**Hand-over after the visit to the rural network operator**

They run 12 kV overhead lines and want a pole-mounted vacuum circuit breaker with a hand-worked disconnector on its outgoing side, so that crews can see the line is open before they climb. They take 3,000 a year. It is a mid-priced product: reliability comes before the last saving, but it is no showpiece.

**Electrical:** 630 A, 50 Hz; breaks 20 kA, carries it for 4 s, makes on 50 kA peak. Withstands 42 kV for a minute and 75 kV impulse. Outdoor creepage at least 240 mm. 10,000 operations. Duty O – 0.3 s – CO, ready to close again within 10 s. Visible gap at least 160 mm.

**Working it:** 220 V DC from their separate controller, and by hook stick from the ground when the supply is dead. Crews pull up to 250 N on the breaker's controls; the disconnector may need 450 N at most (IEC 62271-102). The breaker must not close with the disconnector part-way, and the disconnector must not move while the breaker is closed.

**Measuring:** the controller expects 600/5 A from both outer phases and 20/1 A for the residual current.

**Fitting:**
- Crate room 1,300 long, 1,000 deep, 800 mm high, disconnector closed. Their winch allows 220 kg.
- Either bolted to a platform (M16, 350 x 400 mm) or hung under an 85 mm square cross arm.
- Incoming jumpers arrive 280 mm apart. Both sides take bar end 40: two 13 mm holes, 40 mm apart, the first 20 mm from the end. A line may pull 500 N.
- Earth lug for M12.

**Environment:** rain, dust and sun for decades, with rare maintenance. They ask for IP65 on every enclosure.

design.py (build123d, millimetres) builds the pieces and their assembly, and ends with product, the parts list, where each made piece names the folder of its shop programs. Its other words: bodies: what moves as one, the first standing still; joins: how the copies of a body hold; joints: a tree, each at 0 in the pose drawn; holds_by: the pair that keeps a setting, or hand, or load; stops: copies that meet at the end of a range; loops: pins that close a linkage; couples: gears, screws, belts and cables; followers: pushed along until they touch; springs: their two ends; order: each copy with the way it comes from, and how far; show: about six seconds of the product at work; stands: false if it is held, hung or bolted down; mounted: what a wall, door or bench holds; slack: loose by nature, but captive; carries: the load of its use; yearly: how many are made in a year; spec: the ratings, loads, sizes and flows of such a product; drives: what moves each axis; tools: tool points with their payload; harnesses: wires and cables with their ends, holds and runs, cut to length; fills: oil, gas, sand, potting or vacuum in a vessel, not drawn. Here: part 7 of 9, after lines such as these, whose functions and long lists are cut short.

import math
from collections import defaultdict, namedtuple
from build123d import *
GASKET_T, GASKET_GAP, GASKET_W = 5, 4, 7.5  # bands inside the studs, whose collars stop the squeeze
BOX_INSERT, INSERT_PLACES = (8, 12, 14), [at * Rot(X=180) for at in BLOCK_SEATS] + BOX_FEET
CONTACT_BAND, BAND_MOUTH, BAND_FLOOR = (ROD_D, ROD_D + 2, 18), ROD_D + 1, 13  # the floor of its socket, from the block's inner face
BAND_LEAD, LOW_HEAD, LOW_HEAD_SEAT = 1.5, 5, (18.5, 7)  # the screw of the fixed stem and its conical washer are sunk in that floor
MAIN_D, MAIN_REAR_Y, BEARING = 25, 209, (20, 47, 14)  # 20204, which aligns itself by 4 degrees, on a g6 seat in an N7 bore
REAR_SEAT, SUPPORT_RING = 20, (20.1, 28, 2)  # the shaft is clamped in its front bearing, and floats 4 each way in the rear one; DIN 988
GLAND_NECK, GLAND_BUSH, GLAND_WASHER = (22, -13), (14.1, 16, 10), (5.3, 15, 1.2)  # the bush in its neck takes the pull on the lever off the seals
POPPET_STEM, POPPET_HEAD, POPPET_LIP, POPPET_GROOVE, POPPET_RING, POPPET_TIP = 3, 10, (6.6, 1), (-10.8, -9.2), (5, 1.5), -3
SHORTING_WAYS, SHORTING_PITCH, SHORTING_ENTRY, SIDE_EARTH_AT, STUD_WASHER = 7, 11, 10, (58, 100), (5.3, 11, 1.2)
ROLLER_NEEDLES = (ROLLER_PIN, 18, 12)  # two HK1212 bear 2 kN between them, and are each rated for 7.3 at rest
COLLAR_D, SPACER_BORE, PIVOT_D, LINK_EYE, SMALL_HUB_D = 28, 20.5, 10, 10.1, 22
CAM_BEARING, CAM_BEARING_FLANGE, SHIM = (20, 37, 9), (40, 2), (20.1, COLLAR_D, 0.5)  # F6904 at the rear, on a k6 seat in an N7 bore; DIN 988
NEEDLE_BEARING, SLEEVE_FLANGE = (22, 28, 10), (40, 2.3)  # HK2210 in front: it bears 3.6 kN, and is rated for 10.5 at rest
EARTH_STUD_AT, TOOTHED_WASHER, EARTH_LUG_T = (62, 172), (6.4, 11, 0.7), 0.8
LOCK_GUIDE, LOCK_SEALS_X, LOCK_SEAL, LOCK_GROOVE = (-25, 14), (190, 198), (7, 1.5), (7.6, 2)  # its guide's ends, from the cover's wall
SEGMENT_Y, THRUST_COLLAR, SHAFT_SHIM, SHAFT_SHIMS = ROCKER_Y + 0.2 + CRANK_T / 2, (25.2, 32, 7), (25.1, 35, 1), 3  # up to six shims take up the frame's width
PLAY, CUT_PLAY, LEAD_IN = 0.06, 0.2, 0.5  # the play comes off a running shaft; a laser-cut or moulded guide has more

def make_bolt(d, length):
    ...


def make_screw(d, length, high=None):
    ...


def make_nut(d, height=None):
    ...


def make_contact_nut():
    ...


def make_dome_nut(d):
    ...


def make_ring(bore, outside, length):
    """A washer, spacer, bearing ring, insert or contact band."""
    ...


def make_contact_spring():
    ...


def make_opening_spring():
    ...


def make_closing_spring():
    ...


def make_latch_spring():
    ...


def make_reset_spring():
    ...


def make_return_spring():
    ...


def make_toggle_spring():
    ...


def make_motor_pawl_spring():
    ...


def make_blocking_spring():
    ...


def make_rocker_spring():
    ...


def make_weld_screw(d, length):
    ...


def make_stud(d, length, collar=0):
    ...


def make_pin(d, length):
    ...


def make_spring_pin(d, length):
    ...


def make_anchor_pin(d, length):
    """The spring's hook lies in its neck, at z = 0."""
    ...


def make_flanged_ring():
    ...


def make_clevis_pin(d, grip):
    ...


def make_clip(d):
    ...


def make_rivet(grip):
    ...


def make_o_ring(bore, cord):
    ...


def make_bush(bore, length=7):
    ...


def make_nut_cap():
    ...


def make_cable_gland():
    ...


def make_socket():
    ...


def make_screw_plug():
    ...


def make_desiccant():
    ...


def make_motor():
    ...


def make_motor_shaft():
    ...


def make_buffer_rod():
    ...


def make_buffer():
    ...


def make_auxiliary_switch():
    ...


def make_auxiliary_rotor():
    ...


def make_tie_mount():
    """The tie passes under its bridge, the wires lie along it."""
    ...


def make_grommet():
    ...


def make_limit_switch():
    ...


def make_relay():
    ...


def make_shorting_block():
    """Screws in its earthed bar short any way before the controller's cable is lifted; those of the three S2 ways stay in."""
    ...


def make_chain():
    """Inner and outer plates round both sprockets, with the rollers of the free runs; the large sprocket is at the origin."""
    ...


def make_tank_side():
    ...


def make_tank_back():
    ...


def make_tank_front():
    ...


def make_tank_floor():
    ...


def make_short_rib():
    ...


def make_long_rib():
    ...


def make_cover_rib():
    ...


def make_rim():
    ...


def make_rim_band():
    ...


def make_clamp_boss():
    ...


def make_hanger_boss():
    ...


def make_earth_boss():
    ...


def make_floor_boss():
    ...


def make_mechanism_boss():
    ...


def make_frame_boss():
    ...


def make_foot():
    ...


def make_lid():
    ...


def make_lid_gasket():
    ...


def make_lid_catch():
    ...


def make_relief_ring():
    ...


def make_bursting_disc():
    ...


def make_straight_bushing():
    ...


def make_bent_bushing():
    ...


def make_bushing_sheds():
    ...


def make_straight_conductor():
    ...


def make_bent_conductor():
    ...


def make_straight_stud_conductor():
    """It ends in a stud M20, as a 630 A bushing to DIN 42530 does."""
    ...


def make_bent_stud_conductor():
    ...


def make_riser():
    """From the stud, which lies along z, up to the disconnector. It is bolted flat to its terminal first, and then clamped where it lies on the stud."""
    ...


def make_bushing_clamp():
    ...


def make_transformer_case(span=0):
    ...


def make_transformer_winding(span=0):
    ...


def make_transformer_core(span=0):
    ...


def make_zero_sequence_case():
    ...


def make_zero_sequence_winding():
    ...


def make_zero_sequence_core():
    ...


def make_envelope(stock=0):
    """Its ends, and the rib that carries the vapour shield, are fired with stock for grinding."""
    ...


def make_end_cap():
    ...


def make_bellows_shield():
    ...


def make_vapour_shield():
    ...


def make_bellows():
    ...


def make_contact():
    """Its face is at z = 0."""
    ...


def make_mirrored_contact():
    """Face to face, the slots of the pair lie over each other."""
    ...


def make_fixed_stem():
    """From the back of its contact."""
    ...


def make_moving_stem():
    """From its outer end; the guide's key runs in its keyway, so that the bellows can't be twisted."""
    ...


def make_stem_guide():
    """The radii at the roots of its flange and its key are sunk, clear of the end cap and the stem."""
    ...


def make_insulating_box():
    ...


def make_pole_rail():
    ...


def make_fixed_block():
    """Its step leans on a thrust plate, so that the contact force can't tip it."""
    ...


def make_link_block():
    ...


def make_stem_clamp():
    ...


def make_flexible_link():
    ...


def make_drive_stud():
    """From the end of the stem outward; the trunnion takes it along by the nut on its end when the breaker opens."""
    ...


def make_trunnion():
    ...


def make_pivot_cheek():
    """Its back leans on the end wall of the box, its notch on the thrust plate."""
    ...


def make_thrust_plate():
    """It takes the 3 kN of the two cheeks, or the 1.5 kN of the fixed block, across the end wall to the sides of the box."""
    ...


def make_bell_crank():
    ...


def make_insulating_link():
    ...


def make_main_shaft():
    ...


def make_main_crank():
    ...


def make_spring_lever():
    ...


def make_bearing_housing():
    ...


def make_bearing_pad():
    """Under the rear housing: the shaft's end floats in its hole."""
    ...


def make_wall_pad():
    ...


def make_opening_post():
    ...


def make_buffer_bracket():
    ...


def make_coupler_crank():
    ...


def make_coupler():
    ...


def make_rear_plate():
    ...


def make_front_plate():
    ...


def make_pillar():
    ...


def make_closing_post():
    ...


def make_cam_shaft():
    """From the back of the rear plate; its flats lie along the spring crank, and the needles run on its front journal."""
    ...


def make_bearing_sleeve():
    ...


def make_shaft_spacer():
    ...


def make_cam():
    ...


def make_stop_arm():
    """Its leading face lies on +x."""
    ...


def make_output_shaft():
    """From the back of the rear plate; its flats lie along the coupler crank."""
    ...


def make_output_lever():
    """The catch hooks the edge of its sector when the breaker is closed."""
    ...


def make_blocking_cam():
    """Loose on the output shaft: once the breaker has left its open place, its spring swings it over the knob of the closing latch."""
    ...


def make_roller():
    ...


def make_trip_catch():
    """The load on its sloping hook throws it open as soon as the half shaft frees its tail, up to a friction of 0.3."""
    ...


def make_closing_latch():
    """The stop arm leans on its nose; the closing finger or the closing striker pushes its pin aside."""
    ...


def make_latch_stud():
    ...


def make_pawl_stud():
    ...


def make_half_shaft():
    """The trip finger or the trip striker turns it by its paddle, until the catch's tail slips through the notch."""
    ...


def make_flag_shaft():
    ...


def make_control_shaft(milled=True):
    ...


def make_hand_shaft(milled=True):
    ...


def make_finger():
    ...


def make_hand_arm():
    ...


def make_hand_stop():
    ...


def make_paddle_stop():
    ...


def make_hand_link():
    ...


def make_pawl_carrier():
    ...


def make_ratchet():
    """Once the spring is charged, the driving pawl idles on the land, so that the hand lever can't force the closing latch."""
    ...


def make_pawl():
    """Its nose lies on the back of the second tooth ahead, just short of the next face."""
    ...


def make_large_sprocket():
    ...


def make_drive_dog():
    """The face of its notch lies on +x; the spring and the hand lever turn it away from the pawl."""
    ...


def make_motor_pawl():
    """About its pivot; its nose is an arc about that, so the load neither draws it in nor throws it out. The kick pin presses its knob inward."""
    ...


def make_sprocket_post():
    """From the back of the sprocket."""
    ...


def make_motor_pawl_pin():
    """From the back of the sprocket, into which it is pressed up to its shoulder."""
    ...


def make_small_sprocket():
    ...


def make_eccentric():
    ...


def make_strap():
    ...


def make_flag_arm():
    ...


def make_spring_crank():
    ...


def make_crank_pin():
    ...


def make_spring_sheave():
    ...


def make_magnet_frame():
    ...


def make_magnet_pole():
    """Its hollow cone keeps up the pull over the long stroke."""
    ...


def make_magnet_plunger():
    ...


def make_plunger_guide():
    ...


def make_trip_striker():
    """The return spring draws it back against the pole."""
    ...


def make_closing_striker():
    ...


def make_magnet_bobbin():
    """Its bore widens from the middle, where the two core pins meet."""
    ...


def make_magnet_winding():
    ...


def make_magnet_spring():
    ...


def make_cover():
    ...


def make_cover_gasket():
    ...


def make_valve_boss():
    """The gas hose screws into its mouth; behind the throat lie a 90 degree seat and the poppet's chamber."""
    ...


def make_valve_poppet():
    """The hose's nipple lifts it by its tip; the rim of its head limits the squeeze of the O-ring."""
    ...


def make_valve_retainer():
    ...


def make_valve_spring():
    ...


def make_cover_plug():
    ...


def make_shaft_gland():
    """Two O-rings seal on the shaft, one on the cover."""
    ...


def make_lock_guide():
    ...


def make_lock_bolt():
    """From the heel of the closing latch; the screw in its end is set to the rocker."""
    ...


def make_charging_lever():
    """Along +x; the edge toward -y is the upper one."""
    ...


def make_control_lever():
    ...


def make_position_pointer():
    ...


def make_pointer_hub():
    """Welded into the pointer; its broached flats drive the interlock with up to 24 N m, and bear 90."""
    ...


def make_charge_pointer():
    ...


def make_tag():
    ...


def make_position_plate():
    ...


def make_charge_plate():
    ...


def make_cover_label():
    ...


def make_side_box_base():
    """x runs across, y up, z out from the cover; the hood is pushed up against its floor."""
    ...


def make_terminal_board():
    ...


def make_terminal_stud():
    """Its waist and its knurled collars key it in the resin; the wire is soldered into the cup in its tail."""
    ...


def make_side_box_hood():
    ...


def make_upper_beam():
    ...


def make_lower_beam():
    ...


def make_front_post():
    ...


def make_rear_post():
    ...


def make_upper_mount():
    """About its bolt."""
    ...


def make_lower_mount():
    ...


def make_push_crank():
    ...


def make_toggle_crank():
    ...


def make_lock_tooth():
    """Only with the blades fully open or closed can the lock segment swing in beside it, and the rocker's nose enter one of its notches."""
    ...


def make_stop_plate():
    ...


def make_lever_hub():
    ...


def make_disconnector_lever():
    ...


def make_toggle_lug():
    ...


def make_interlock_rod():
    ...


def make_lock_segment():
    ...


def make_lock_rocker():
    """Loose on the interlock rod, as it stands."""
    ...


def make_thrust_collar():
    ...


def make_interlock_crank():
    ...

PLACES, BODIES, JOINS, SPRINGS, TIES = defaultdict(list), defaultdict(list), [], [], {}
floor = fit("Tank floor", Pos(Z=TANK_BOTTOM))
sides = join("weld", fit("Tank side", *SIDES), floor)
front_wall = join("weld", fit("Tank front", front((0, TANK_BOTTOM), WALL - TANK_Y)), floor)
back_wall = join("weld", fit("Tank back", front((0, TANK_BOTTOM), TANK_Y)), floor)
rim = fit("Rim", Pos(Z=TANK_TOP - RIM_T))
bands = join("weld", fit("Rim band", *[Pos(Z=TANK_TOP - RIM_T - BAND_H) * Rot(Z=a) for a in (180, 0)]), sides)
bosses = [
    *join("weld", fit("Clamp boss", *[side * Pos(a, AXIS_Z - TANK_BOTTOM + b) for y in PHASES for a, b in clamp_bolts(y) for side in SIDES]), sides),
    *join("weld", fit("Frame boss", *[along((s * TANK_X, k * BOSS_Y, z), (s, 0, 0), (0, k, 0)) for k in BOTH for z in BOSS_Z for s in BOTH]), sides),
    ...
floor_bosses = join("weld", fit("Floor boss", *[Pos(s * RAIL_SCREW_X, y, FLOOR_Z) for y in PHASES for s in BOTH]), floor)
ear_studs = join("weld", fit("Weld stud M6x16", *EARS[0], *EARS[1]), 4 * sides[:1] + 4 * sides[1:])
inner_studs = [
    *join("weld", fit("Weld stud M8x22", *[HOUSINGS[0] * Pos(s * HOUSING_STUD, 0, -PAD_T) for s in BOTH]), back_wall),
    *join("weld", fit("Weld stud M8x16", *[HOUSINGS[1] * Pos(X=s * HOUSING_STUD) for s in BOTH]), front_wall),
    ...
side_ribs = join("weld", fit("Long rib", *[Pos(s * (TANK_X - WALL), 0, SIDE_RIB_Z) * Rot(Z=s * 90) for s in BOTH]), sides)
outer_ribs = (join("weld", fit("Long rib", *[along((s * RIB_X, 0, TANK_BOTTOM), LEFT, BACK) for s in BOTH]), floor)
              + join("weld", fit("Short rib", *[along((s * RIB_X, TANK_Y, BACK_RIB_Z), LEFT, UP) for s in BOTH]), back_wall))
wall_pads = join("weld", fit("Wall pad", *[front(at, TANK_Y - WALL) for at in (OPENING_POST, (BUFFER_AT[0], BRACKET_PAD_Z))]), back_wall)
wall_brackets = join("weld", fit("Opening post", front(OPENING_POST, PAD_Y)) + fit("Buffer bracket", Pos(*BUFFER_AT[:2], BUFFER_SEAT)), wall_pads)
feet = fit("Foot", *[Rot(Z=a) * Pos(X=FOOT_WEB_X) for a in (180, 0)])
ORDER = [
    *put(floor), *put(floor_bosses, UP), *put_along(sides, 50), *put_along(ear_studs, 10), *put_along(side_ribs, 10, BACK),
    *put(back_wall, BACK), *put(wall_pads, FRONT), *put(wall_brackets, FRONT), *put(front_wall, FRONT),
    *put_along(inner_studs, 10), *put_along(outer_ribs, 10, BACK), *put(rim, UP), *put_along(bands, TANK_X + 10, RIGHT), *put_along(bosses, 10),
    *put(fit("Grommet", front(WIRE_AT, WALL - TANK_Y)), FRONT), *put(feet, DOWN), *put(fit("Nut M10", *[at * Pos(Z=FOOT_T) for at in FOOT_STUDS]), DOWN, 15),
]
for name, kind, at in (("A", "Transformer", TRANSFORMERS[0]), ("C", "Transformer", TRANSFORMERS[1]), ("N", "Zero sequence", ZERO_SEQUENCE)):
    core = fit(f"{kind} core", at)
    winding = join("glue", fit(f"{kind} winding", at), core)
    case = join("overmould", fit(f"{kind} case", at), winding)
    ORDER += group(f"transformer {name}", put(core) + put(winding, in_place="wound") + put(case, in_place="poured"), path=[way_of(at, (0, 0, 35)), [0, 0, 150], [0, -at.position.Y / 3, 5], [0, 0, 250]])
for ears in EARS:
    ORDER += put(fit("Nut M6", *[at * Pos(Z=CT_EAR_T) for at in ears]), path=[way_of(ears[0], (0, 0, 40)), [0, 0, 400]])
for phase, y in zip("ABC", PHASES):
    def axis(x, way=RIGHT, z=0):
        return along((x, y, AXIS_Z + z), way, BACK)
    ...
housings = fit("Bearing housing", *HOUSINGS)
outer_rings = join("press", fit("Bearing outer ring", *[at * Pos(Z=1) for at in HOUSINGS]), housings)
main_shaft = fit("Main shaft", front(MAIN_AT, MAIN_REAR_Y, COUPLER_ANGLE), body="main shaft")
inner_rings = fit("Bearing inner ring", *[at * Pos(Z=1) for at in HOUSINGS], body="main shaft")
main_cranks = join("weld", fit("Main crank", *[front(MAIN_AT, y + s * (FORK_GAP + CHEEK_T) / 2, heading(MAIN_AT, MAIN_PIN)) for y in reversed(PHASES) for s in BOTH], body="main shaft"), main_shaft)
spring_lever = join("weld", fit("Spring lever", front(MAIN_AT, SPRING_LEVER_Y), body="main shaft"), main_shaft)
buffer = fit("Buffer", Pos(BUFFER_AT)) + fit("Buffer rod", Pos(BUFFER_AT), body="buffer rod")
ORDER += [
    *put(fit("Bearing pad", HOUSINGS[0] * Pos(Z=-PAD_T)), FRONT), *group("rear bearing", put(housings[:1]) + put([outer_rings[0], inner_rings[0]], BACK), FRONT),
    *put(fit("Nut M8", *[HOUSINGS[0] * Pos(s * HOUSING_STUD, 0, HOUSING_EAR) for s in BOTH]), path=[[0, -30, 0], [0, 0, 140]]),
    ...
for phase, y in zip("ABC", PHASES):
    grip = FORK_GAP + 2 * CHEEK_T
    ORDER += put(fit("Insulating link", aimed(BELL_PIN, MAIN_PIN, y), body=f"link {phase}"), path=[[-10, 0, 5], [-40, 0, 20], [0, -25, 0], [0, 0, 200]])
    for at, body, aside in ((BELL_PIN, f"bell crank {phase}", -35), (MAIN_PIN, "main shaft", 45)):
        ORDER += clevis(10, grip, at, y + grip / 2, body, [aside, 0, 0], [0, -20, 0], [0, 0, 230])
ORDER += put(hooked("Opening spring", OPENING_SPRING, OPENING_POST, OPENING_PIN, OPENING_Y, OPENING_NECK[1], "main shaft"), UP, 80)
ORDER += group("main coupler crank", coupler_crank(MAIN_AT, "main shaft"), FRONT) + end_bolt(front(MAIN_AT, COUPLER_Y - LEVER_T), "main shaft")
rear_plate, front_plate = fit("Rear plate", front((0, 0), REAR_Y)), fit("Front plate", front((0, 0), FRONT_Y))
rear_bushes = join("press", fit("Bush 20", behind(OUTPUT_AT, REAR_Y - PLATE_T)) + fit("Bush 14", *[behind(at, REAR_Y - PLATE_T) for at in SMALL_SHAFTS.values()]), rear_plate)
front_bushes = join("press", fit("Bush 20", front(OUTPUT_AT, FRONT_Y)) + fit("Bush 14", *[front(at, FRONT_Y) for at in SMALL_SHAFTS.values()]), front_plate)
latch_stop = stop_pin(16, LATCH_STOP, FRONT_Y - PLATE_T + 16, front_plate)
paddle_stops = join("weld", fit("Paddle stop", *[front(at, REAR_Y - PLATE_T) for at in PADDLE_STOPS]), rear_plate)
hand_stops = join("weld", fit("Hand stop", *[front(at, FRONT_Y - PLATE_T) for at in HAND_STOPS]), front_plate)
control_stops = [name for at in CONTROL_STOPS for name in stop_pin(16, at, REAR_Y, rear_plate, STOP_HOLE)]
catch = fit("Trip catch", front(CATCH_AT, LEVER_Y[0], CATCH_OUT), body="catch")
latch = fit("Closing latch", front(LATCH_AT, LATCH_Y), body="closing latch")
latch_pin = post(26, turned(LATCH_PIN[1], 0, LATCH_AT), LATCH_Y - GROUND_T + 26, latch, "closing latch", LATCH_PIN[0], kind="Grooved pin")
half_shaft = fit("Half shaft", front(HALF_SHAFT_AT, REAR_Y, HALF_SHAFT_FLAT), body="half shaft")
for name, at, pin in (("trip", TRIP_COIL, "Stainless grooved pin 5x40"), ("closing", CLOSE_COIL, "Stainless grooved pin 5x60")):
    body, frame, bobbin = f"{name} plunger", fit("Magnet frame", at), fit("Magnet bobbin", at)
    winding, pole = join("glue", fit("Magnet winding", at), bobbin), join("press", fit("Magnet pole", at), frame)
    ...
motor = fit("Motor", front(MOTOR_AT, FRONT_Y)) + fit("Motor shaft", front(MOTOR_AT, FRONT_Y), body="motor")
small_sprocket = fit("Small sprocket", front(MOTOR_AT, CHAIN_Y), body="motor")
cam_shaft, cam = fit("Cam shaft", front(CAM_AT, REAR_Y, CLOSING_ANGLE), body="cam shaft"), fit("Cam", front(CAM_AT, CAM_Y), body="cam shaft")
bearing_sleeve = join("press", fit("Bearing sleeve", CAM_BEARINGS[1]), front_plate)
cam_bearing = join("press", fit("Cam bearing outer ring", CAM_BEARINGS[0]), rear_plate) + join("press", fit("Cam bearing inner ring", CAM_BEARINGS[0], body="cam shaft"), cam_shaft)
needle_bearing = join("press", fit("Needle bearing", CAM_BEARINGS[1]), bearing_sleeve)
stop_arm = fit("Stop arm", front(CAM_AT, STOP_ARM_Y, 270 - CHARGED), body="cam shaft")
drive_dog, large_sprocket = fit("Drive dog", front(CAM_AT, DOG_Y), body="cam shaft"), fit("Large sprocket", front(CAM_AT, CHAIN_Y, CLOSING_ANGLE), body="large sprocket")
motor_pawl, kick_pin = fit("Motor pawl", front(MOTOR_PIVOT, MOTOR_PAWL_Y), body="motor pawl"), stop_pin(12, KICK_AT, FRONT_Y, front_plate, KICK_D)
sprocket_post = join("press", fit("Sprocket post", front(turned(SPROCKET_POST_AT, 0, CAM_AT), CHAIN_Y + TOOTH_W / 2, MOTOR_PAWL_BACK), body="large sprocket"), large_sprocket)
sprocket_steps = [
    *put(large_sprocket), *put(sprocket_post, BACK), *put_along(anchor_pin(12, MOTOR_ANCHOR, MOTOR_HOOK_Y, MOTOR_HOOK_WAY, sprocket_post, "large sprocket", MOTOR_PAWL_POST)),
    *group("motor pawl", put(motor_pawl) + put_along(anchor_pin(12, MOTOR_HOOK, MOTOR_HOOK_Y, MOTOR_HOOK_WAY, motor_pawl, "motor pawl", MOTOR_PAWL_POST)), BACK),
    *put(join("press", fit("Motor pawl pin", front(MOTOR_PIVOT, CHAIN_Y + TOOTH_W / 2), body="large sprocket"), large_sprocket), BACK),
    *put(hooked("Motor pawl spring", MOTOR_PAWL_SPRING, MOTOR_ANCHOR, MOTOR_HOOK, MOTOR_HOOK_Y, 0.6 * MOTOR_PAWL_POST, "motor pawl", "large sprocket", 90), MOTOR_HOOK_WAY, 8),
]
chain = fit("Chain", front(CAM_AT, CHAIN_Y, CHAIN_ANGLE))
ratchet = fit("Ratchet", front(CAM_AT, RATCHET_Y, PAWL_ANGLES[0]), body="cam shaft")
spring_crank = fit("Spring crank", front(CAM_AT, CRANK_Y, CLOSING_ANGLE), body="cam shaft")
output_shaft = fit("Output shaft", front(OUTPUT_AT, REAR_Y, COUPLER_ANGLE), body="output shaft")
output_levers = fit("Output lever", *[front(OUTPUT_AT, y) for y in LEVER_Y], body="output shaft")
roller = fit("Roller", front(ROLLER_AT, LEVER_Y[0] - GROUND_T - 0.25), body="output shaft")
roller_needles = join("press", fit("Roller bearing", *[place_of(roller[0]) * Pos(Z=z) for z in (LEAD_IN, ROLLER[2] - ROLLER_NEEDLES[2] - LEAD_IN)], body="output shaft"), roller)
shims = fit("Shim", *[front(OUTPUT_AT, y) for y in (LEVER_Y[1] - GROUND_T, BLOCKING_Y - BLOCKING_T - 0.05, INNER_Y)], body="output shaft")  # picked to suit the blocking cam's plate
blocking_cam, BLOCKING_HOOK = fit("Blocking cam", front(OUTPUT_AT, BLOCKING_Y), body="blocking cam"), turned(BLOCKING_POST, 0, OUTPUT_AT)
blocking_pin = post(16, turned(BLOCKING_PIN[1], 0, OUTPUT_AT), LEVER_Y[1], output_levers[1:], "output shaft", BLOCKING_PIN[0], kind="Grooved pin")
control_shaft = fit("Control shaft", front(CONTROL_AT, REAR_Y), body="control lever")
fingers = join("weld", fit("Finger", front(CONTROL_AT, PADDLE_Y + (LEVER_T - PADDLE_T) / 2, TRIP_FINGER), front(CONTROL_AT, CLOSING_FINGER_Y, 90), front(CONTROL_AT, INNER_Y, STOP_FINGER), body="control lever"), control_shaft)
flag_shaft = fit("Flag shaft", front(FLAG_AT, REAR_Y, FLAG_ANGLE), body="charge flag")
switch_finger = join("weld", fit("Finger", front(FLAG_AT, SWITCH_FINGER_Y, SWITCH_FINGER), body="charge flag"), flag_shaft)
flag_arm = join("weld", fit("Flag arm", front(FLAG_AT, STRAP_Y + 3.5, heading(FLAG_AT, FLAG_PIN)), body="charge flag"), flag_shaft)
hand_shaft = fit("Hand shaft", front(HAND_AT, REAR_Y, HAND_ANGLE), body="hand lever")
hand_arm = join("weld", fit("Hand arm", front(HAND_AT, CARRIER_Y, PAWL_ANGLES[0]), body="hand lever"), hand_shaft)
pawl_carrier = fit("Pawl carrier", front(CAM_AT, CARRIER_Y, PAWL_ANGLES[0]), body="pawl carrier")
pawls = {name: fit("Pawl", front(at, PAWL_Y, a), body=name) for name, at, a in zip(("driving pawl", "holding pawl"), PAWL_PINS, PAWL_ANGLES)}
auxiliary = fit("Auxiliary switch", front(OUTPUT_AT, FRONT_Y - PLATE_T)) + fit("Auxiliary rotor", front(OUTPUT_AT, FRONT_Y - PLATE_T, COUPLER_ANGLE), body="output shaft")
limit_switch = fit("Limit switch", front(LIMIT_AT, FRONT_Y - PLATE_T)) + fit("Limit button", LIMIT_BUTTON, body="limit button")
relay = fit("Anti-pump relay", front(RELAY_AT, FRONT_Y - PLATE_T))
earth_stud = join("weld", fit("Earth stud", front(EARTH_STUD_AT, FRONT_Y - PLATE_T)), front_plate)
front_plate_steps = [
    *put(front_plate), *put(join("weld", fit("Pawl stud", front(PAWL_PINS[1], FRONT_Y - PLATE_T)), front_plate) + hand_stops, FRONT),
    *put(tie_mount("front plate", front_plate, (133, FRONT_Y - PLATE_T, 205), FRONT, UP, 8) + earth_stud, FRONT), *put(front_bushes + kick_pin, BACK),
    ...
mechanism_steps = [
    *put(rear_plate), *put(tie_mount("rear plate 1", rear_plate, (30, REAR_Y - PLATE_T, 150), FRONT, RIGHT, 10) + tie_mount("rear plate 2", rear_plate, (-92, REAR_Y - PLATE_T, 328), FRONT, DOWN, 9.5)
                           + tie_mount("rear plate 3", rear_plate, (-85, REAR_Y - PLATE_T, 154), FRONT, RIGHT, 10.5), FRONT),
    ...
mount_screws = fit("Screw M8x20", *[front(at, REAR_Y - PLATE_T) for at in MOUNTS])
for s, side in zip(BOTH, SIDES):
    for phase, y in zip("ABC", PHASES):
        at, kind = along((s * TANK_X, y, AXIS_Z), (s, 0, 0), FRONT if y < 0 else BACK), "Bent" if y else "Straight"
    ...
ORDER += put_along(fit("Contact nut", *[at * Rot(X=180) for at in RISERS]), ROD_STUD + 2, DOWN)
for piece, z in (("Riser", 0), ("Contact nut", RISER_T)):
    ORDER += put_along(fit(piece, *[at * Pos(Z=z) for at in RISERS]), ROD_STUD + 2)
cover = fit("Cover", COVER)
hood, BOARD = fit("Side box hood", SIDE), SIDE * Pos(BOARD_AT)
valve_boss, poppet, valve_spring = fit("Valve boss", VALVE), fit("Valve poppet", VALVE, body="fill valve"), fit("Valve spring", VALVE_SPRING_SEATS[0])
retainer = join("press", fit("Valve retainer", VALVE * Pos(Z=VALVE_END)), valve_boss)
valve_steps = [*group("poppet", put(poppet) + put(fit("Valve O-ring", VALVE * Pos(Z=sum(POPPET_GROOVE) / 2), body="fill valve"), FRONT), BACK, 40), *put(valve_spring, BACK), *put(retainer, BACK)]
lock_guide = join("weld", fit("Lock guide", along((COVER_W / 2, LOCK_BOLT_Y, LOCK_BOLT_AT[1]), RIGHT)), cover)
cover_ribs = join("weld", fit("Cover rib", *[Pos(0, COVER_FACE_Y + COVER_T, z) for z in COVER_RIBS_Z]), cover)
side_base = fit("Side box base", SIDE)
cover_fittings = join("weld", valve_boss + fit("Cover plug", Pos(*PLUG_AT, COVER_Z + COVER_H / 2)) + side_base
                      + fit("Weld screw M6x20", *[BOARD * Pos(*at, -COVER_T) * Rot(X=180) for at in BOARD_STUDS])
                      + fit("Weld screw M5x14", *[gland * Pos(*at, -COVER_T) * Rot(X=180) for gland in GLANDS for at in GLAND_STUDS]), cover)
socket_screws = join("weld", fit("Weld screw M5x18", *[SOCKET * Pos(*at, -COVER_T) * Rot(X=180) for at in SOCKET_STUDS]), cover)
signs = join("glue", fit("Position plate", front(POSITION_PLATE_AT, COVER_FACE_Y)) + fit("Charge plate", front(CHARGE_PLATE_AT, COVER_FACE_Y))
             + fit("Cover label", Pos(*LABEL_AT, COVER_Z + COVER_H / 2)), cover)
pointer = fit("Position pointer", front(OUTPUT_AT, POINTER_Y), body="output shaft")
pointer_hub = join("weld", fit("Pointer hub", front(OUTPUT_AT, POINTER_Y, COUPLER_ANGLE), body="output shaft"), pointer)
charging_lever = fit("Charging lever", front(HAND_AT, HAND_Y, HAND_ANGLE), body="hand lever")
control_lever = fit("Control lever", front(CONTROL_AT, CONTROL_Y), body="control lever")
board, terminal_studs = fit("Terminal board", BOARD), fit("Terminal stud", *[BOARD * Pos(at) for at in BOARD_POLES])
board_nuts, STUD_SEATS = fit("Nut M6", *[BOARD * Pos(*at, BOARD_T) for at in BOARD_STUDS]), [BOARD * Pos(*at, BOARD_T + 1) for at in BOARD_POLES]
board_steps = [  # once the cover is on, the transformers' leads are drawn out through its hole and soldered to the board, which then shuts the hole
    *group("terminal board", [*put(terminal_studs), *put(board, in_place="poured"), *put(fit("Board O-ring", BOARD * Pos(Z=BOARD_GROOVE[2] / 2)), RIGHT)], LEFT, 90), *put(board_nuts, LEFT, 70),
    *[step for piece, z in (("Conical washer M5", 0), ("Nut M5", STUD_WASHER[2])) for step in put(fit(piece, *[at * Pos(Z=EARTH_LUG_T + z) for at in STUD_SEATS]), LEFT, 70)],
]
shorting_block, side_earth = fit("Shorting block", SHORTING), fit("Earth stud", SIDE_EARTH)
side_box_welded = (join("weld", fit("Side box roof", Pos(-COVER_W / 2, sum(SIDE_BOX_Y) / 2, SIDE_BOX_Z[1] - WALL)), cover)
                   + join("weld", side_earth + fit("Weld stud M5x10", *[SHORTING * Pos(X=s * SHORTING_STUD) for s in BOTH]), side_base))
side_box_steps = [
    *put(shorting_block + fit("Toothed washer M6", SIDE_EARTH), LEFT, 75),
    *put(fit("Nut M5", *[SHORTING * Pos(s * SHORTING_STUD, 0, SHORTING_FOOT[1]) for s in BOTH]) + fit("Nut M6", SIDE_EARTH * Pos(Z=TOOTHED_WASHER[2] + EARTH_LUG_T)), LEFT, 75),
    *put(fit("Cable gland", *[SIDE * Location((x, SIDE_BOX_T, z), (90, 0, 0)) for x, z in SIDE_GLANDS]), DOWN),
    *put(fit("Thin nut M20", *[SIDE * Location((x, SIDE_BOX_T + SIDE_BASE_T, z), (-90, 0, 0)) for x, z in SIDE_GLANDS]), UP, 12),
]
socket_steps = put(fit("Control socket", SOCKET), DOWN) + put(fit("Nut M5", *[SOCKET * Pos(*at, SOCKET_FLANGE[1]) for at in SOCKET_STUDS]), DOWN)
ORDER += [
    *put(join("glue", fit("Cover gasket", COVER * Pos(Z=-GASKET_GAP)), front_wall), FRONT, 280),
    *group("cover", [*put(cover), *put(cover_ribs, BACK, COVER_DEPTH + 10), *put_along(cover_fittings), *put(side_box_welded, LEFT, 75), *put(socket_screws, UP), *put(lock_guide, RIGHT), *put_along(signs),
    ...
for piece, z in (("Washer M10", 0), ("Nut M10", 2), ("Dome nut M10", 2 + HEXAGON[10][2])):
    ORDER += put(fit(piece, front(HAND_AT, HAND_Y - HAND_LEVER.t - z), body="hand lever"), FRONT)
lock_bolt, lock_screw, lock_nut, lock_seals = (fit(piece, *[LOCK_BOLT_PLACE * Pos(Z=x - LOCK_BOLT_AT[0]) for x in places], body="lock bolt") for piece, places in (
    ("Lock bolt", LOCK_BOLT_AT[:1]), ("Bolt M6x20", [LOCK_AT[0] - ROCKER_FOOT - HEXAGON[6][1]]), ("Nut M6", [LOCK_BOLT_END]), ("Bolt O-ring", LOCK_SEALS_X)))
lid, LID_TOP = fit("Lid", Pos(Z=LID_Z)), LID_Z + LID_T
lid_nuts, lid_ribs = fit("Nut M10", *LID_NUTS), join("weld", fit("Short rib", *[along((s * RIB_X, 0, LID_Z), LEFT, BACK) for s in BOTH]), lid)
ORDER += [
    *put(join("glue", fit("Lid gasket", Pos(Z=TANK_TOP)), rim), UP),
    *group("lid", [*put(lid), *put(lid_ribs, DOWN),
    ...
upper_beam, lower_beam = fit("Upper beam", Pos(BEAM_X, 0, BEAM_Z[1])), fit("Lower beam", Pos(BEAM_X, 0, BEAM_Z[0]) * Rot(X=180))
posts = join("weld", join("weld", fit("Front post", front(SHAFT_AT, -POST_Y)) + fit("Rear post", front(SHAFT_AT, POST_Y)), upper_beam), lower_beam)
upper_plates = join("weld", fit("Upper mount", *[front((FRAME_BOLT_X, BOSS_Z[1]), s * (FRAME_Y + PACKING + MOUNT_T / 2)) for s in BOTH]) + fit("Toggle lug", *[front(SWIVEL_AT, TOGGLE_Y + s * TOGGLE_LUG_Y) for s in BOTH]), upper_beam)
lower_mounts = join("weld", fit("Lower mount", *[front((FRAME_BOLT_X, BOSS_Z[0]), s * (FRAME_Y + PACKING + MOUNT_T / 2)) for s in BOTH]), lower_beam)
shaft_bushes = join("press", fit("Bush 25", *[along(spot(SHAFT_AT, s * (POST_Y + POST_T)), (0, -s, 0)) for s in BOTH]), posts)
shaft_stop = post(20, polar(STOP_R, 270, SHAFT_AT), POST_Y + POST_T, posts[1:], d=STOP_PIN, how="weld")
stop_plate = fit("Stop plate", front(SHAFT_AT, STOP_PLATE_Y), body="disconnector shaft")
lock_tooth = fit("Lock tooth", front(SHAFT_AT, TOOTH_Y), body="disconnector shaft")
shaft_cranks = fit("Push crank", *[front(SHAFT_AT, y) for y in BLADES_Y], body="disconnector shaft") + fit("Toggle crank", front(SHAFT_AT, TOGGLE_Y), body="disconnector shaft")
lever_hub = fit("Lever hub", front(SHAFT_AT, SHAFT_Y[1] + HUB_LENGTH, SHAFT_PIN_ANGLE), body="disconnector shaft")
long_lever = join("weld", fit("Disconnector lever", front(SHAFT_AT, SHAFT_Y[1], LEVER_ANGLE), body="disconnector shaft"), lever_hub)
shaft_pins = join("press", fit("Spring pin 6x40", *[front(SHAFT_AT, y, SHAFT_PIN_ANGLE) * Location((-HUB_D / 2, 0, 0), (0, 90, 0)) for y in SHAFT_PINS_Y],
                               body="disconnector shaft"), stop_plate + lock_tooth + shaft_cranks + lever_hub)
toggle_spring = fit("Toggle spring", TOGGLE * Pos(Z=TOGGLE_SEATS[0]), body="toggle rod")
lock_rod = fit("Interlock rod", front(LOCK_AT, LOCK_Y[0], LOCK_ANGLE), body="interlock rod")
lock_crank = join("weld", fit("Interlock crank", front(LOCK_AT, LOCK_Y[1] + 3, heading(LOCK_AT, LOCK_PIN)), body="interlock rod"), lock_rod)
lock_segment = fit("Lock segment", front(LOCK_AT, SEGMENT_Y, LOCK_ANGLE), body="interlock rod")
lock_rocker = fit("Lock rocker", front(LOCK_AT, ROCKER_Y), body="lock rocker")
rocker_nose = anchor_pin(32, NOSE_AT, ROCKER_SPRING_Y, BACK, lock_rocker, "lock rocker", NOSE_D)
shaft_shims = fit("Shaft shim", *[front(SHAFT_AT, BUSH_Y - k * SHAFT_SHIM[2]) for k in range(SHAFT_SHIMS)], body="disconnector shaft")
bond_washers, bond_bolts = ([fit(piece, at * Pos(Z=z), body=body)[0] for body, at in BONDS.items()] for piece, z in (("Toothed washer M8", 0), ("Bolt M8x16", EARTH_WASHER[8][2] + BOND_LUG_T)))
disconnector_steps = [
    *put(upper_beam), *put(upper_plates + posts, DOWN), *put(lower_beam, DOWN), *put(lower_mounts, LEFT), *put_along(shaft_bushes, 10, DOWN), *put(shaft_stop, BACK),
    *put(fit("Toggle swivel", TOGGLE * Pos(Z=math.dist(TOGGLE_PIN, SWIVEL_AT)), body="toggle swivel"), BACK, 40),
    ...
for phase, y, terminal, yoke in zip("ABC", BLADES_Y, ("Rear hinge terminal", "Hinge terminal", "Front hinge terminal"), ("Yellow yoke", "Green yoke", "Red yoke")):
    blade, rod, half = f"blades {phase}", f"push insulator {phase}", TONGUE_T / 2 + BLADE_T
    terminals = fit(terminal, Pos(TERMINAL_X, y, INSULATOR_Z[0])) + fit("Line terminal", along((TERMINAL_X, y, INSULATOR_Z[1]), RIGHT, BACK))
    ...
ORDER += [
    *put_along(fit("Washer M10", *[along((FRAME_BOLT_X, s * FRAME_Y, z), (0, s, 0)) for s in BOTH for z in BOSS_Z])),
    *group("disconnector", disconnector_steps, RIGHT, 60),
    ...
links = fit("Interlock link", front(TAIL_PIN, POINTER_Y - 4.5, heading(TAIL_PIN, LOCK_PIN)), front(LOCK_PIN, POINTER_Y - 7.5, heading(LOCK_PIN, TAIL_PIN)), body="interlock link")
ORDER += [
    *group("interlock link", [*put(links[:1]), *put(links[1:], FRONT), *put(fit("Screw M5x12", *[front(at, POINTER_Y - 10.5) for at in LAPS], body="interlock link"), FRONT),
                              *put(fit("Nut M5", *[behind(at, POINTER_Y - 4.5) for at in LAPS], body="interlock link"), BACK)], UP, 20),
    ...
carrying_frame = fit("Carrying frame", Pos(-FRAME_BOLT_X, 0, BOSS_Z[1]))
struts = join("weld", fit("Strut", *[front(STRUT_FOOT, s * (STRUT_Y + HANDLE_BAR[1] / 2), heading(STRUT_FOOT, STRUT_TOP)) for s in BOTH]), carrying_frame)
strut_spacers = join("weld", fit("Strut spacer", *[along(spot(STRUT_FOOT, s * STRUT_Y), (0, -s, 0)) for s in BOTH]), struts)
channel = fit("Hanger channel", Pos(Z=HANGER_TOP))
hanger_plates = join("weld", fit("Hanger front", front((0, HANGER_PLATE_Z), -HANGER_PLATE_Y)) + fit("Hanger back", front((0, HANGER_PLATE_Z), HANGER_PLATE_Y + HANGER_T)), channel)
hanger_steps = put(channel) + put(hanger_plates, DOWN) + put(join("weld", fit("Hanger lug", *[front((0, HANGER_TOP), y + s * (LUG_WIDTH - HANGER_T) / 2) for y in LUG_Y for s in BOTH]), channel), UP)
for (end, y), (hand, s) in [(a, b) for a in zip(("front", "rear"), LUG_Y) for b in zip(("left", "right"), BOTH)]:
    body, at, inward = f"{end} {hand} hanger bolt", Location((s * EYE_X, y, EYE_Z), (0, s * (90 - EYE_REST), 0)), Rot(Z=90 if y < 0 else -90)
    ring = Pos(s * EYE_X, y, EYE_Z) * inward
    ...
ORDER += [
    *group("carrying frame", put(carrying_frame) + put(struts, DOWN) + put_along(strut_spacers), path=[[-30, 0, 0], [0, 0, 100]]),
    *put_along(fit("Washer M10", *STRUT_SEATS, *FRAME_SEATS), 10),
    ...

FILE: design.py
def copies(piece, shape):
    return [place * shape for place in PLACES[piece]]


if __name__ == "__main__":
    assembly = Compound(children=[
        *copies("Tank floor", make_tank_floor()),  # Tank floor

        *copies("Tank side", make_tank_side()),  # Tank side
        *copies("Tank front", make_tank_front()),  # Tank front
        *copies("Tank back", make_tank_back()),  # Tank back
        *copies("Rim", make_rim()),  # Rim
        *copies("Rim band", make_rim_band()),  # Rim band
        *copies("Clamp boss", make_clamp_boss()),  # Clamp boss
        *copies("Frame boss", make_frame_boss()),  # Frame boss
        *copies("Earth boss", make_earth_boss()),  # Earth boss
        *copies("Hanger boss", make_hanger_boss()),  # Hanger boss
        *copies("Mechanism boss", make_mechanism_boss()),  # Mechanism boss
        *copies("Collar stud M10x20", make_stud(10, 20, GASKET_GAP)),  # Collar stud M10x20
        *copies("Collar stud M8x17", make_stud(8, 17, GASKET_GAP)),  # Collar stud M8x17
        *copies("Weld stud M10x16", make_stud(10, 16)),  # Weld stud M10x16
        *copies("Floor boss", make_floor_boss()),  # Floor boss
        *copies("Weld stud M6x16", make_stud(6, 16)),  # Weld stud M6x16
        *copies("Weld stud M8x16", make_stud(8, 16)),  # Weld stud M8x16
        *copies("Weld stud M8x22", make_stud(8, 22)),  # Weld stud M8x22
        *copies("Weld stud M5x10", make_stud(5, 10)),  # Weld stud M5x10
        *copies("Tie mount", make_tie_mount()),  # Tie mount
        *copies("Wall pad", make_wall_pad()),  # Wall pad
        *copies("Short rib", make_short_rib()),  # Short rib
        *copies("Long rib", make_long_rib()),  # Long rib
        *copies("Opening post", make_opening_post()),  # Opening post
        *copies("Buffer bracket", make_buffer_bracket()),  # Buffer bracket
        *copies("Foot", make_foot()),  # Foot
        *copies("Grommet", make_grommet()),  # Grommet
        *copies("Nut M10", make_nut(10)),  # Nut M10
        *copies("Transformer core", make_transformer_core()),  # Transformer core
        *copies("Transformer winding", make_transformer_winding()),  # Transformer winding
        *copies("Transformer case", make_transformer_case()),  # Transformer case
        *copies("Zero sequence core", make_zero_sequence_core()),  # Zero sequence core
        *copies("Zero sequence winding", make_zero_sequence_winding()),  # Zero sequence winding
        *copies("Zero sequence case", make_zero_sequence_case()),  # Zero sequence case
        *copies("Nut M6", make_nut(6)),  # Nut M6
        *copies("Envelope", make_envelope()),  # Envelope
        *copies("End cap", make_end_cap()),  # End cap
        *copies("Vapour shield", make_vapour_shield()),  # Vapour shield
        *copies("Fixed stem", make_fixed_stem()),  # Fixed stem
        *copies("Contact", make_contact()),  # Contact
        *copies("Mirrored contact", make_mirrored_contact()),  # Mirrored contact
        *copies("Moving stem", make_moving_stem()),  # Moving stem
        *copies("Bellows shield", make_bellows_shield()),  # Bellows shield
        *copies("Bellows", make_bellows()),  # Bellows
        *copies("Stem guide", make_stem_guide()),  # Stem guide
        *copies("Fixed block", make_fixed_block()),  # Fixed block
        *copies("Low screw M8x25", make_screw(8, 25, LOW_HEAD)),  # Low screw M8x25
        *copies("Link block", make_link_block()),  # Link block
        *copies("Thrust plate", make_thrust_plate()),  # Thrust plate
        *copies("Contact band", make_ring(*CONTACT_BAND)),  # Contact band
        *copies("Stem clamp", make_stem_clamp()),  # Stem clamp
        *copies("Screw M6x35", make_screw(6, 35)),  # Screw M6x35
        *copies("Flexible link", make_flexible_link()),  # Flexible link
        *copies("Conical washer M8", make_ring(8.4, 18, 2)),  # Conical washer M8
        *copies("Bolt M8x20", make_bolt(8, 20)),  # Bolt M8x20
        *copies("Drive stud", make_drive_stud()),  # Drive stud
        *copies("Contact spring", make_contact_spring()),  # Contact spring
        *copies("Trunnion", make_trunnion()),  # Trunnion
        *copies("Bell crank", make_bell_crank()),  # Bell crank
        *copies("Pivot cheek", make_pivot_cheek()),  # Pivot cheek
        *copies("Screw M8x16", make_screw(8, 16)),  # Screw M8x16
        *copies("Insulating box", make_insulating_box()),  # Insulating box
        *copies("Pole rail", make_pole_rail()),  # Pole rail
        *copies("Box insert", make_ring(*BOX_INSERT)),  # Box insert
        *copies("Clevis pin 10x52", make_clevis_pin(10, 52)),  # Clevis pin 10x52
        *copies("E-clip 8", make_clip(10)),  # E-clip 8
        *copies("Screw M8x20", make_screw(8, 20)),  # Screw M8x20
        *copies("Bearing housing", make_bearing_housing()),  # Bearing housing
        *copies("Bearing outer ring", make_ring(29.1, *BEARING[1:])),  # Bearing outer ring
        *copies("Bearing pad", make_bearing_pad()),  # Bearing pad
        *copies("Support ring", make_ring(*SUPPORT_RING)),  # Support ring
        *copies("Main shaft", make_main_shaft()),  # Main shaft
        *copies("Bearing inner ring", make_ring(BEARING[0], 29, BEARING[2])),  # Bearing inner ring
        *copies("Main crank", make_main_crank()),  # Main crank
        *copies("Spring lever", make_spring_lever()),  # Spring lever
        *copies("Buffer", make_buffer()),  # Buffer
        *copies("Buffer rod", make_buffer_rod()),  # Buffer rod
        *copies("Nut M8", make_nut(8)),  # Nut M8
        *copies("Thin nut M20", make_nut(20)),  # Thin nut M20
        *copies("Anchor pin 10x32", make_anchor_pin(10, 32)),  # Anchor pin 10x32
        *copies("Insulating link", make_insulating_link()),  # Insulating link
        *copies("Clevis pin 10x42", make_clevis_pin(10, 42)),  # Clevis pin 10x42
        *copies("Opening spring", make_opening_spring()),  # Opening spring
        *copies("Coupler crank", make_coupler_crank()),  # Coupler crank
        *copies("Pin 10x20", make_pin(10, 20)),  # Pin 10x20
        *copies("Wide washer M8", make_ring(8.4, 24, 2)),  # Wide washer M8
        *copies("Bolt M8x16", make_bolt(8, 16)),  # Bolt M8x16
        *copies("Bent conductor", make_bent_conductor()),  # Bent conductor
        *copies("Bent bushing", make_bent_bushing()),  # Bent bushing
        *copies("Bushing sheds", make_bushing_sheds()),  # Bushing sheds
        *copies("Bushing clamp", make_bushing_clamp()),  # Bushing clamp
        *copies("Bushing O-ring", make_o_ring(94, 5)),  # Bushing O-ring
        *copies("Bolt M10x25", make_bolt(10, 25)),  # Bolt M10x25
        *copies("Straight conductor", make_straight_conductor()),  # Straight conductor
        *copies("Straight bushing", make_straight_bushing()),  # Straight bushing
        *copies("Straight stud conductor", make_straight_stud_conductor()),  # Straight stud conductor
        *copies("Bent stud conductor", make_bent_stud_conductor()),  # Bent stud conductor
        *copies("Contact nut", make_contact_nut()),  # Contact nut
        *copies("Riser", make_riser()),  # Riser
        *copies("Rear plate", make_rear_plate()),  # Rear plate
        *copies("Front plate", make_front_plate()),  # Front plate
        *copies("Bush 20", make_bush(20)),  # Bush 20
        *copies("Bush 14", make_bush(14)),  # Bush 14
        *copies("Paddle stop", make_paddle_stop()),  # Paddle stop
        *copies("Grooved pin 6x26", make_pin(6, 26)),  # Grooved pin 6x26
        *copies("Grooved pin 4x16", make_pin(4, 16)),  # Grooved pin 4x16
        *copies("Grooved pin 8x16", make_pin(8, 16)),  # Grooved pin 8x16
        *copies("Hand stop", make_hand_stop()),  # Hand stop
        *copies("Trip catch", make_trip_catch()),  # Trip catch
        *copies("Closing latch", make_closing_latch()),  # Closing latch
        *copies("Half shaft", make_half_shaft()),  # Half shaft
        *copies("Magnet frame", make_magnet_frame()),  # Magnet frame
        *copies("Magnet bobbin", make_magnet_bobbin()),  # Magnet bobbin
        *copies("Magnet winding", make_magnet_winding()),  # Magnet winding
        *copies("Magnet pole", make_magnet_pole()),  # Magnet pole
        *copies("Magnet plunger", make_magnet_plunger()),  # Magnet plunger
        *copies("Magnet spring", make_magnet_spring()),  # Magnet spring
        *copies("Stainless grooved pin 5x40", make_pin(5, 40)),  # Stainless grooved pin 5x40
        *copies("Stainless grooved pin 5x60", make_pin(5, 60)),  # Stainless grooved pin 5x60
        *copies("Trip striker", make_trip_striker()),  # Trip striker
        *copies("Closing striker", make_closing_striker()),  # Closing striker
        *copies("Motor", make_motor()),  # Motor
        *copies("Motor shaft", make_motor_shaft()),  # Motor shaft
        *copies("Small sprocket", make_small_sprocket()),  # Small sprocket
        *copies("Cam shaft", make_cam_shaft()),  # Cam shaft
        *copies("Cam", make_cam()),  # Cam
        *copies("Cam bearing outer ring", make_flanged_ring()),  # Cam bearing outer ring
        *copies("Cam bearing inner ring", make_ring(CAM_BEARING[0], COLLAR_D + 0.5, CAM_BEARING[2])),  # Cam bearing inner ring
        *copies("Stop arm", make_stop_arm()),  # Stop arm
        *copies("Shim", make_ring(*SHIM)),  # Shim
        *copies("Bearing sleeve", make_bearing_sleeve()),  # Bearing sleeve
        *copies("Needle bearing", make_ring(NEEDLE_BEARING[0] + 0.04, *NEEDLE_BEARING[1:])),  # Needle bearing
        *copies("Blocking cam", make_blocking_cam()),  # Blocking cam
        *copies("Blocking spring", make_blocking_spring()),  # Blocking spring
        *copies("Grooved pin 6x16", make_pin(6, 16)),  # Grooved pin 6x16
        *copies("Plunger guide", make_plunger_guide()),  # Plunger guide
        *copies("Anti-pump relay", make_relay()),  # Anti-pump relay
        *copies("Screw M4x8", make_screw(4, 8)),  # Screw M4x8
        *copies("Drive dog", make_drive_dog()),  # Drive dog
        *copies("Motor pawl", make_motor_pawl()),  # Motor pawl
        *copies("Motor pawl pin", make_motor_pawl_pin()),  # Motor pawl pin
        *copies("Motor pawl spring", make_motor_pawl_spring()),  # Motor pawl spring
        *copies("Grooved pin 5x12", make_pin(5, 12)),  # Grooved pin 5x12
        *copies("Anchor pin 3x12", make_anchor_pin(3, 12)),  # Anchor pin 3x12
        *copies("Sprocket post", make_sprocket_post()),  # Sprocket post
        *copies("Large sprocket", make_large_sprocket()),  # Large sprocket
        *copies("Chain", make_chain()),  # Chain
        *copies("Ratchet", make_ratchet()),  # Ratchet
        *copies("Spring crank", make_spring_crank()),  # Spring crank
        *copies("Output shaft", make_output_shaft()),  # Output shaft
        *copies("Output lever", make_output_lever()),  # Output lever
        *copies("Roller", make_roller()),  # Roller
        *copies("Control shaft", make_control_shaft()),  # Control shaft
        *copies("Finger", make_finger()),  # Finger
        *copies("Flag shaft", make_flag_shaft()),  # Flag shaft
        *copies("Flag arm", make_flag_arm()),  # Flag arm
        *copies("Hand shaft", make_hand_shaft()),  # Hand shaft
        *copies("Hand arm", make_hand_arm()),  # Hand arm
        *copies("Pawl carrier", make_pawl_carrier()),  # Pawl carrier
        *copies("Pawl", make_pawl()),  # Pawl
        *copies("Auxiliary switch", make_auxiliary_switch()),  # Auxiliary switch
        *copies("Auxiliary rotor", make_auxiliary_rotor()),  # Auxiliary rotor
        *copies("Limit switch", make_limit_switch()),  # Limit switch
        *copies("Limit button", make_pin(5 - PLAY, 16)),  # Limit button
        *copies("Earth stud", make_stud(6, 12)),  # Earth stud
        *copies("Toothed washer M6", make_ring(*TOOTHED_WASHER)),  # Toothed washer M6
        *copies("Pawl stud", make_pawl_stud()),  # Pawl stud
        *copies("Anchor pin 4x16", make_anchor_pin(4, 16)),  # Anchor pin 4x16
        *copies("Anchor pin 4x20", make_anchor_pin(4, 20)),  # Anchor pin 4x20
        *copies("Anchor pin 4x24", make_anchor_pin(4, 24)),  # Anchor pin 4x24
        *copies("Anchor pin 4x30", make_anchor_pin(4, 30)),  # Anchor pin 4x30
        *copies("Anchor pin 4x35", make_anchor_pin(4, 35)),  # Anchor pin 4x35
        *copies("Anchor pin 6x16", make_anchor_pin(6, 16)),  # Anchor pin 6x16
        *copies("Anchor pin 6x25", make_anchor_pin(6, 25)),  # Anchor pin 6x25
        *copies("Anchor pin 6x40", make_anchor_pin(6, 40)),  # Anchor pin 6x40
        *copies("Anchor pin 6x45", make_anchor_pin(6, 45)),  # Anchor pin 6x45
        *copies("Anchor pin 8x32", make_anchor_pin(8, 32)),  # Anchor pin 8x32
        *copies("Reset spring", make_reset_spring()),  # Reset spring
        *copies("Latch stud", make_latch_stud()),  # Latch stud
        *copies("Latch spring", make_latch_spring()),  # Latch spring
        *copies("Screw M4x10", make_screw(4, 10)),  # Screw M4x10
        *copies("Screw M5x12", make_screw(5, 12)),  # Screw M5x12
        *copies("Pillar", make_pillar()),  # Pillar
        *copies("Closing post", make_closing_post()),  # Closing post
        *copies("Spring pin 4x22", make_spring_pin(4, 22)),  # Spring pin 4x22
        *copies("Spring pin 4x36", make_spring_pin(4, 36)),  # Spring pin 4x36
        *copies("Hardened pin 12x50", make_pin(12, 50)),  # Hardened pin 12x50
        *copies("Roller bearing", make_ring(*ROLLER_NEEDLES)),  # Roller bearing
        *copies("Shaft spacer", make_shaft_spacer()),  # Shaft spacer
        *copies("Coupler", make_coupler()),  # Coupler
        *copies("E-clip 12", make_clip(14)),  # E-clip 12
        *copies("Return spring", make_return_spring()),  # Return spring
        *copies("Screw M4x30", make_screw(4, 30)),  # Screw M4x30
        *copies("Conical washer M4", make_ring(4.3, 9, 1)),  # Conical washer M4
        *copies("Nut M4", make_nut(4)),  # Nut M4
        *copies("Eccentric", make_eccentric()),  # Eccentric
        *copies("Strap", make_strap()),  # Strap
        *copies("Clevis pin 6x7.5", make_clevis_pin(6, 7.5)),  # Clevis pin 6x7.5
        *copies("E-clip 5", make_clip(6)),  # E-clip 5
        *copies("Washer M10", make_ring(10.5, 20, 2)),  # Washer M10
        *copies("Hand link", make_hand_link()),  # Hand link
        *copies("Clevis pin 10x22", make_clevis_pin(10, 22)),  # Clevis pin 10x22
        *copies("Clevis pin 10x11.5", make_clevis_pin(10, 11.5)),  # Clevis pin 10x11.5
        *copies("Crank pin", make_crank_pin()),  # Crank pin
        *copies("Spring sheave", make_spring_sheave()),  # Spring sheave
        *copies("Closing spring", make_closing_spring()),  # Closing spring
        *copies("Screw M4x65", make_screw(4, 65)),  # Screw M4x65
        *copies("Cover", make_cover()),  # Cover
        *copies("Side box hood", make_side_box_hood()),  # Side box hood
        *copies("Valve boss", make_valve_boss()),  # Valve boss
        *copies("Valve poppet", make_valve_poppet()),  # Valve poppet
        *copies("Valve O-ring", make_o_ring(*POPPET_RING)),  # Valve O-ring
        *copies("Valve spring", make_valve_spring()),  # Valve spring
        *copies("Valve retainer", make_valve_retainer()),  # Valve retainer
        *copies("Cover plug", make_cover_plug()),  # Cover plug
        *copies("Side box base", make_side_box_base()),  # Side box base
        *copies("Weld screw M6x20", make_weld_screw(6, 20)),  # Weld screw M6x20
        *copies("Weld screw M5x14", make_weld_screw(5, 14)),  # Weld screw M5x14
        *copies("Position plate", make_position_plate()),  # Position plate
        *copies("Charge plate", make_charge_plate()),  # Charge plate
        *copies("Charging lever", make_charging_lever()),  # Charging lever
        *copies("Control lever", make_control_lever()),  # Control lever
        *copies("Cover gasket", make_cover_gasket()),  # Cover gasket
        *copies("Control socket", make_socket()),  # Control socket
        *copies("Weld screw M5x18", make_weld_screw(5, 18)),  # Weld screw M5x18
        *copies("Shaft gland", make_shaft_gland()),  # Shaft gland
        *copies("Gland bush", make_ring(*GLAND_BUSH)),  # Gland bush
        *copies("Wide washer M5", make_ring(*GLAND_WASHER)),  # Wide washer M5
        *copies("Cover rib", make_cover_rib()),  # Cover rib
        *copies("Cover label", make_cover_label()),  # Cover label
        *copies("Contact washer M8", make_ring(8.4, 18, 2)),  # Contact washer M8
        *copies("Lock guide", make_lock_guide()),  # Lock guide
        *copies("Lock bolt", make_lock_bolt()),  # Lock bolt
        *copies("Bolt O-ring", make_o_ring(*LOCK_SEAL)),  # Bolt O-ring
        *copies("Bolt M6x20", make_bolt(6, 20)),  # Bolt M6x20
        *copies("Shaft O-ring", make_o_ring(13.5, 2.5)),  # Shaft O-ring
        *copies("Gland O-ring", make_o_ring(34, 2.5)),  # Gland O-ring
        *copies("Dome nut M5", make_dome_nut(5)),  # Dome nut M5
        *copies("Dome nut M8", make_dome_nut(8)),  # Dome nut M8
        *copies("Charge pointer", make_charge_pointer()),  # Charge pointer
        *copies("Position pointer", make_position_pointer()),  # Position pointer
        *copies("Pointer hub", make_pointer_hub()),  # Pointer hub
        *copies("Wide washer M6", make_ring(6.4, 18, 1.6)),  # Wide washer M6
        *copies("Bolt M6x12", make_bolt(6, 12)),  # Bolt M6x12
        *copies("Green tag", make_tag()),  # Green tag
        *copies("Red tag", make_tag()),  # Red tag
        *copies("Yellow tag", make_tag()),  # Yellow tag
        *copies("Rivet 2.5x4.5", make_rivet(4.5)),  # Rivet 2.5x4.5
        *copies("Dome nut M10", make_dome_nut(10)),  # Dome nut M10
        *copies("Terminal board", make_terminal_board()),  # Terminal board
        *copies("Terminal stud", make_terminal_stud()),  # Terminal stud
        *copies("Conical washer M5", make_ring(*STUD_WASHER)),  # Conical washer M5
        *copies("Shorting block", make_shorting_block()),  # Shorting block
        *copies("Board O-ring", make_o_ring(67, 3)),  # Board O-ring
        *copies("Nut M5", make_nut(5)),  # Nut M5
        *copies("Cable gland", make_cable_gland()),  # Cable gland
        *copies("Lid", make_lid()),  # Lid
        *copies("Lid gasket", make_lid_gasket()),  # Lid gasket
        *copies("Bursting disc", make_bursting_disc()),  # Bursting disc
        *copies("Relief ring", make_relief_ring()),  # Relief ring
        *copies("Desiccant", make_desiccant()),  # Desiccant
        *copies("Lid catch", make_lid_catch()),  # Lid catch
        *copies("Nut cap", make_nut_cap()),  # Nut cap
        *copies("Screw plug", make_screw_plug()),  # Screw plug
        *copies("Bolt M10x20", make_bolt(10, 20)),  # Bolt M10x20
        *copies("Upper beam", make_upper_beam()),  # Upper beam
        *copies("Lower beam", make_lower_beam()),  # Lower beam
        *copies("Front post", make_front_post()),  # Front post
        *copies("Rear post", make_rear_post()),  # Rear post
        *copies("Upper mount", make_upper_mount()),  # Upper mount
        *copies("Toggle lug", make_toggle_lug()),  # Toggle lug
        *copies("Lower mount", make_lower_mount()),  # Lower mount
        *copies("Bush 25", make_bush(25, 6.5)),  # Bush 25
        *copies("Stop plate", make_stop_plate()),  # Stop plate
        *copies("Lock tooth", make_lock_tooth()),  # Lock tooth
        *copies("Push crank", make_push_crank()),  # Push crank
        *copies("Toggle crank", make_toggle_crank()),  # Toggle crank
        *copies("Lever hub", make_lever_hub()),  # Lever hub
        *copies("Disconnector lever", make_disconnector_lever()),  # Disconnector lever
        *copies("Spring pin 6x40", make_spring_pin(6, 40)),  # Spring pin 6x40
        *copies("Toggle spring", make_toggle_spring()),  # Toggle spring
        *copies("Interlock rod", make_interlock_rod()),  # Interlock rod
        *copies("Interlock crank", make_interlock_crank()),  # Interlock crank
        *copies("Lock segment", make_lock_segment()),  # Lock segment
        *copies("Lock rocker", make_lock_rocker()),  # Lock rocker
        *copies("Rocker spring", make_rocker_spring()),  # Rocker spring
        *copies("Thrust collar", make_thrust_collar()),  # Thrust collar
        *copies("Shaft shim", make_ring(*SHAFT_SHIM)),  # Shaft shim
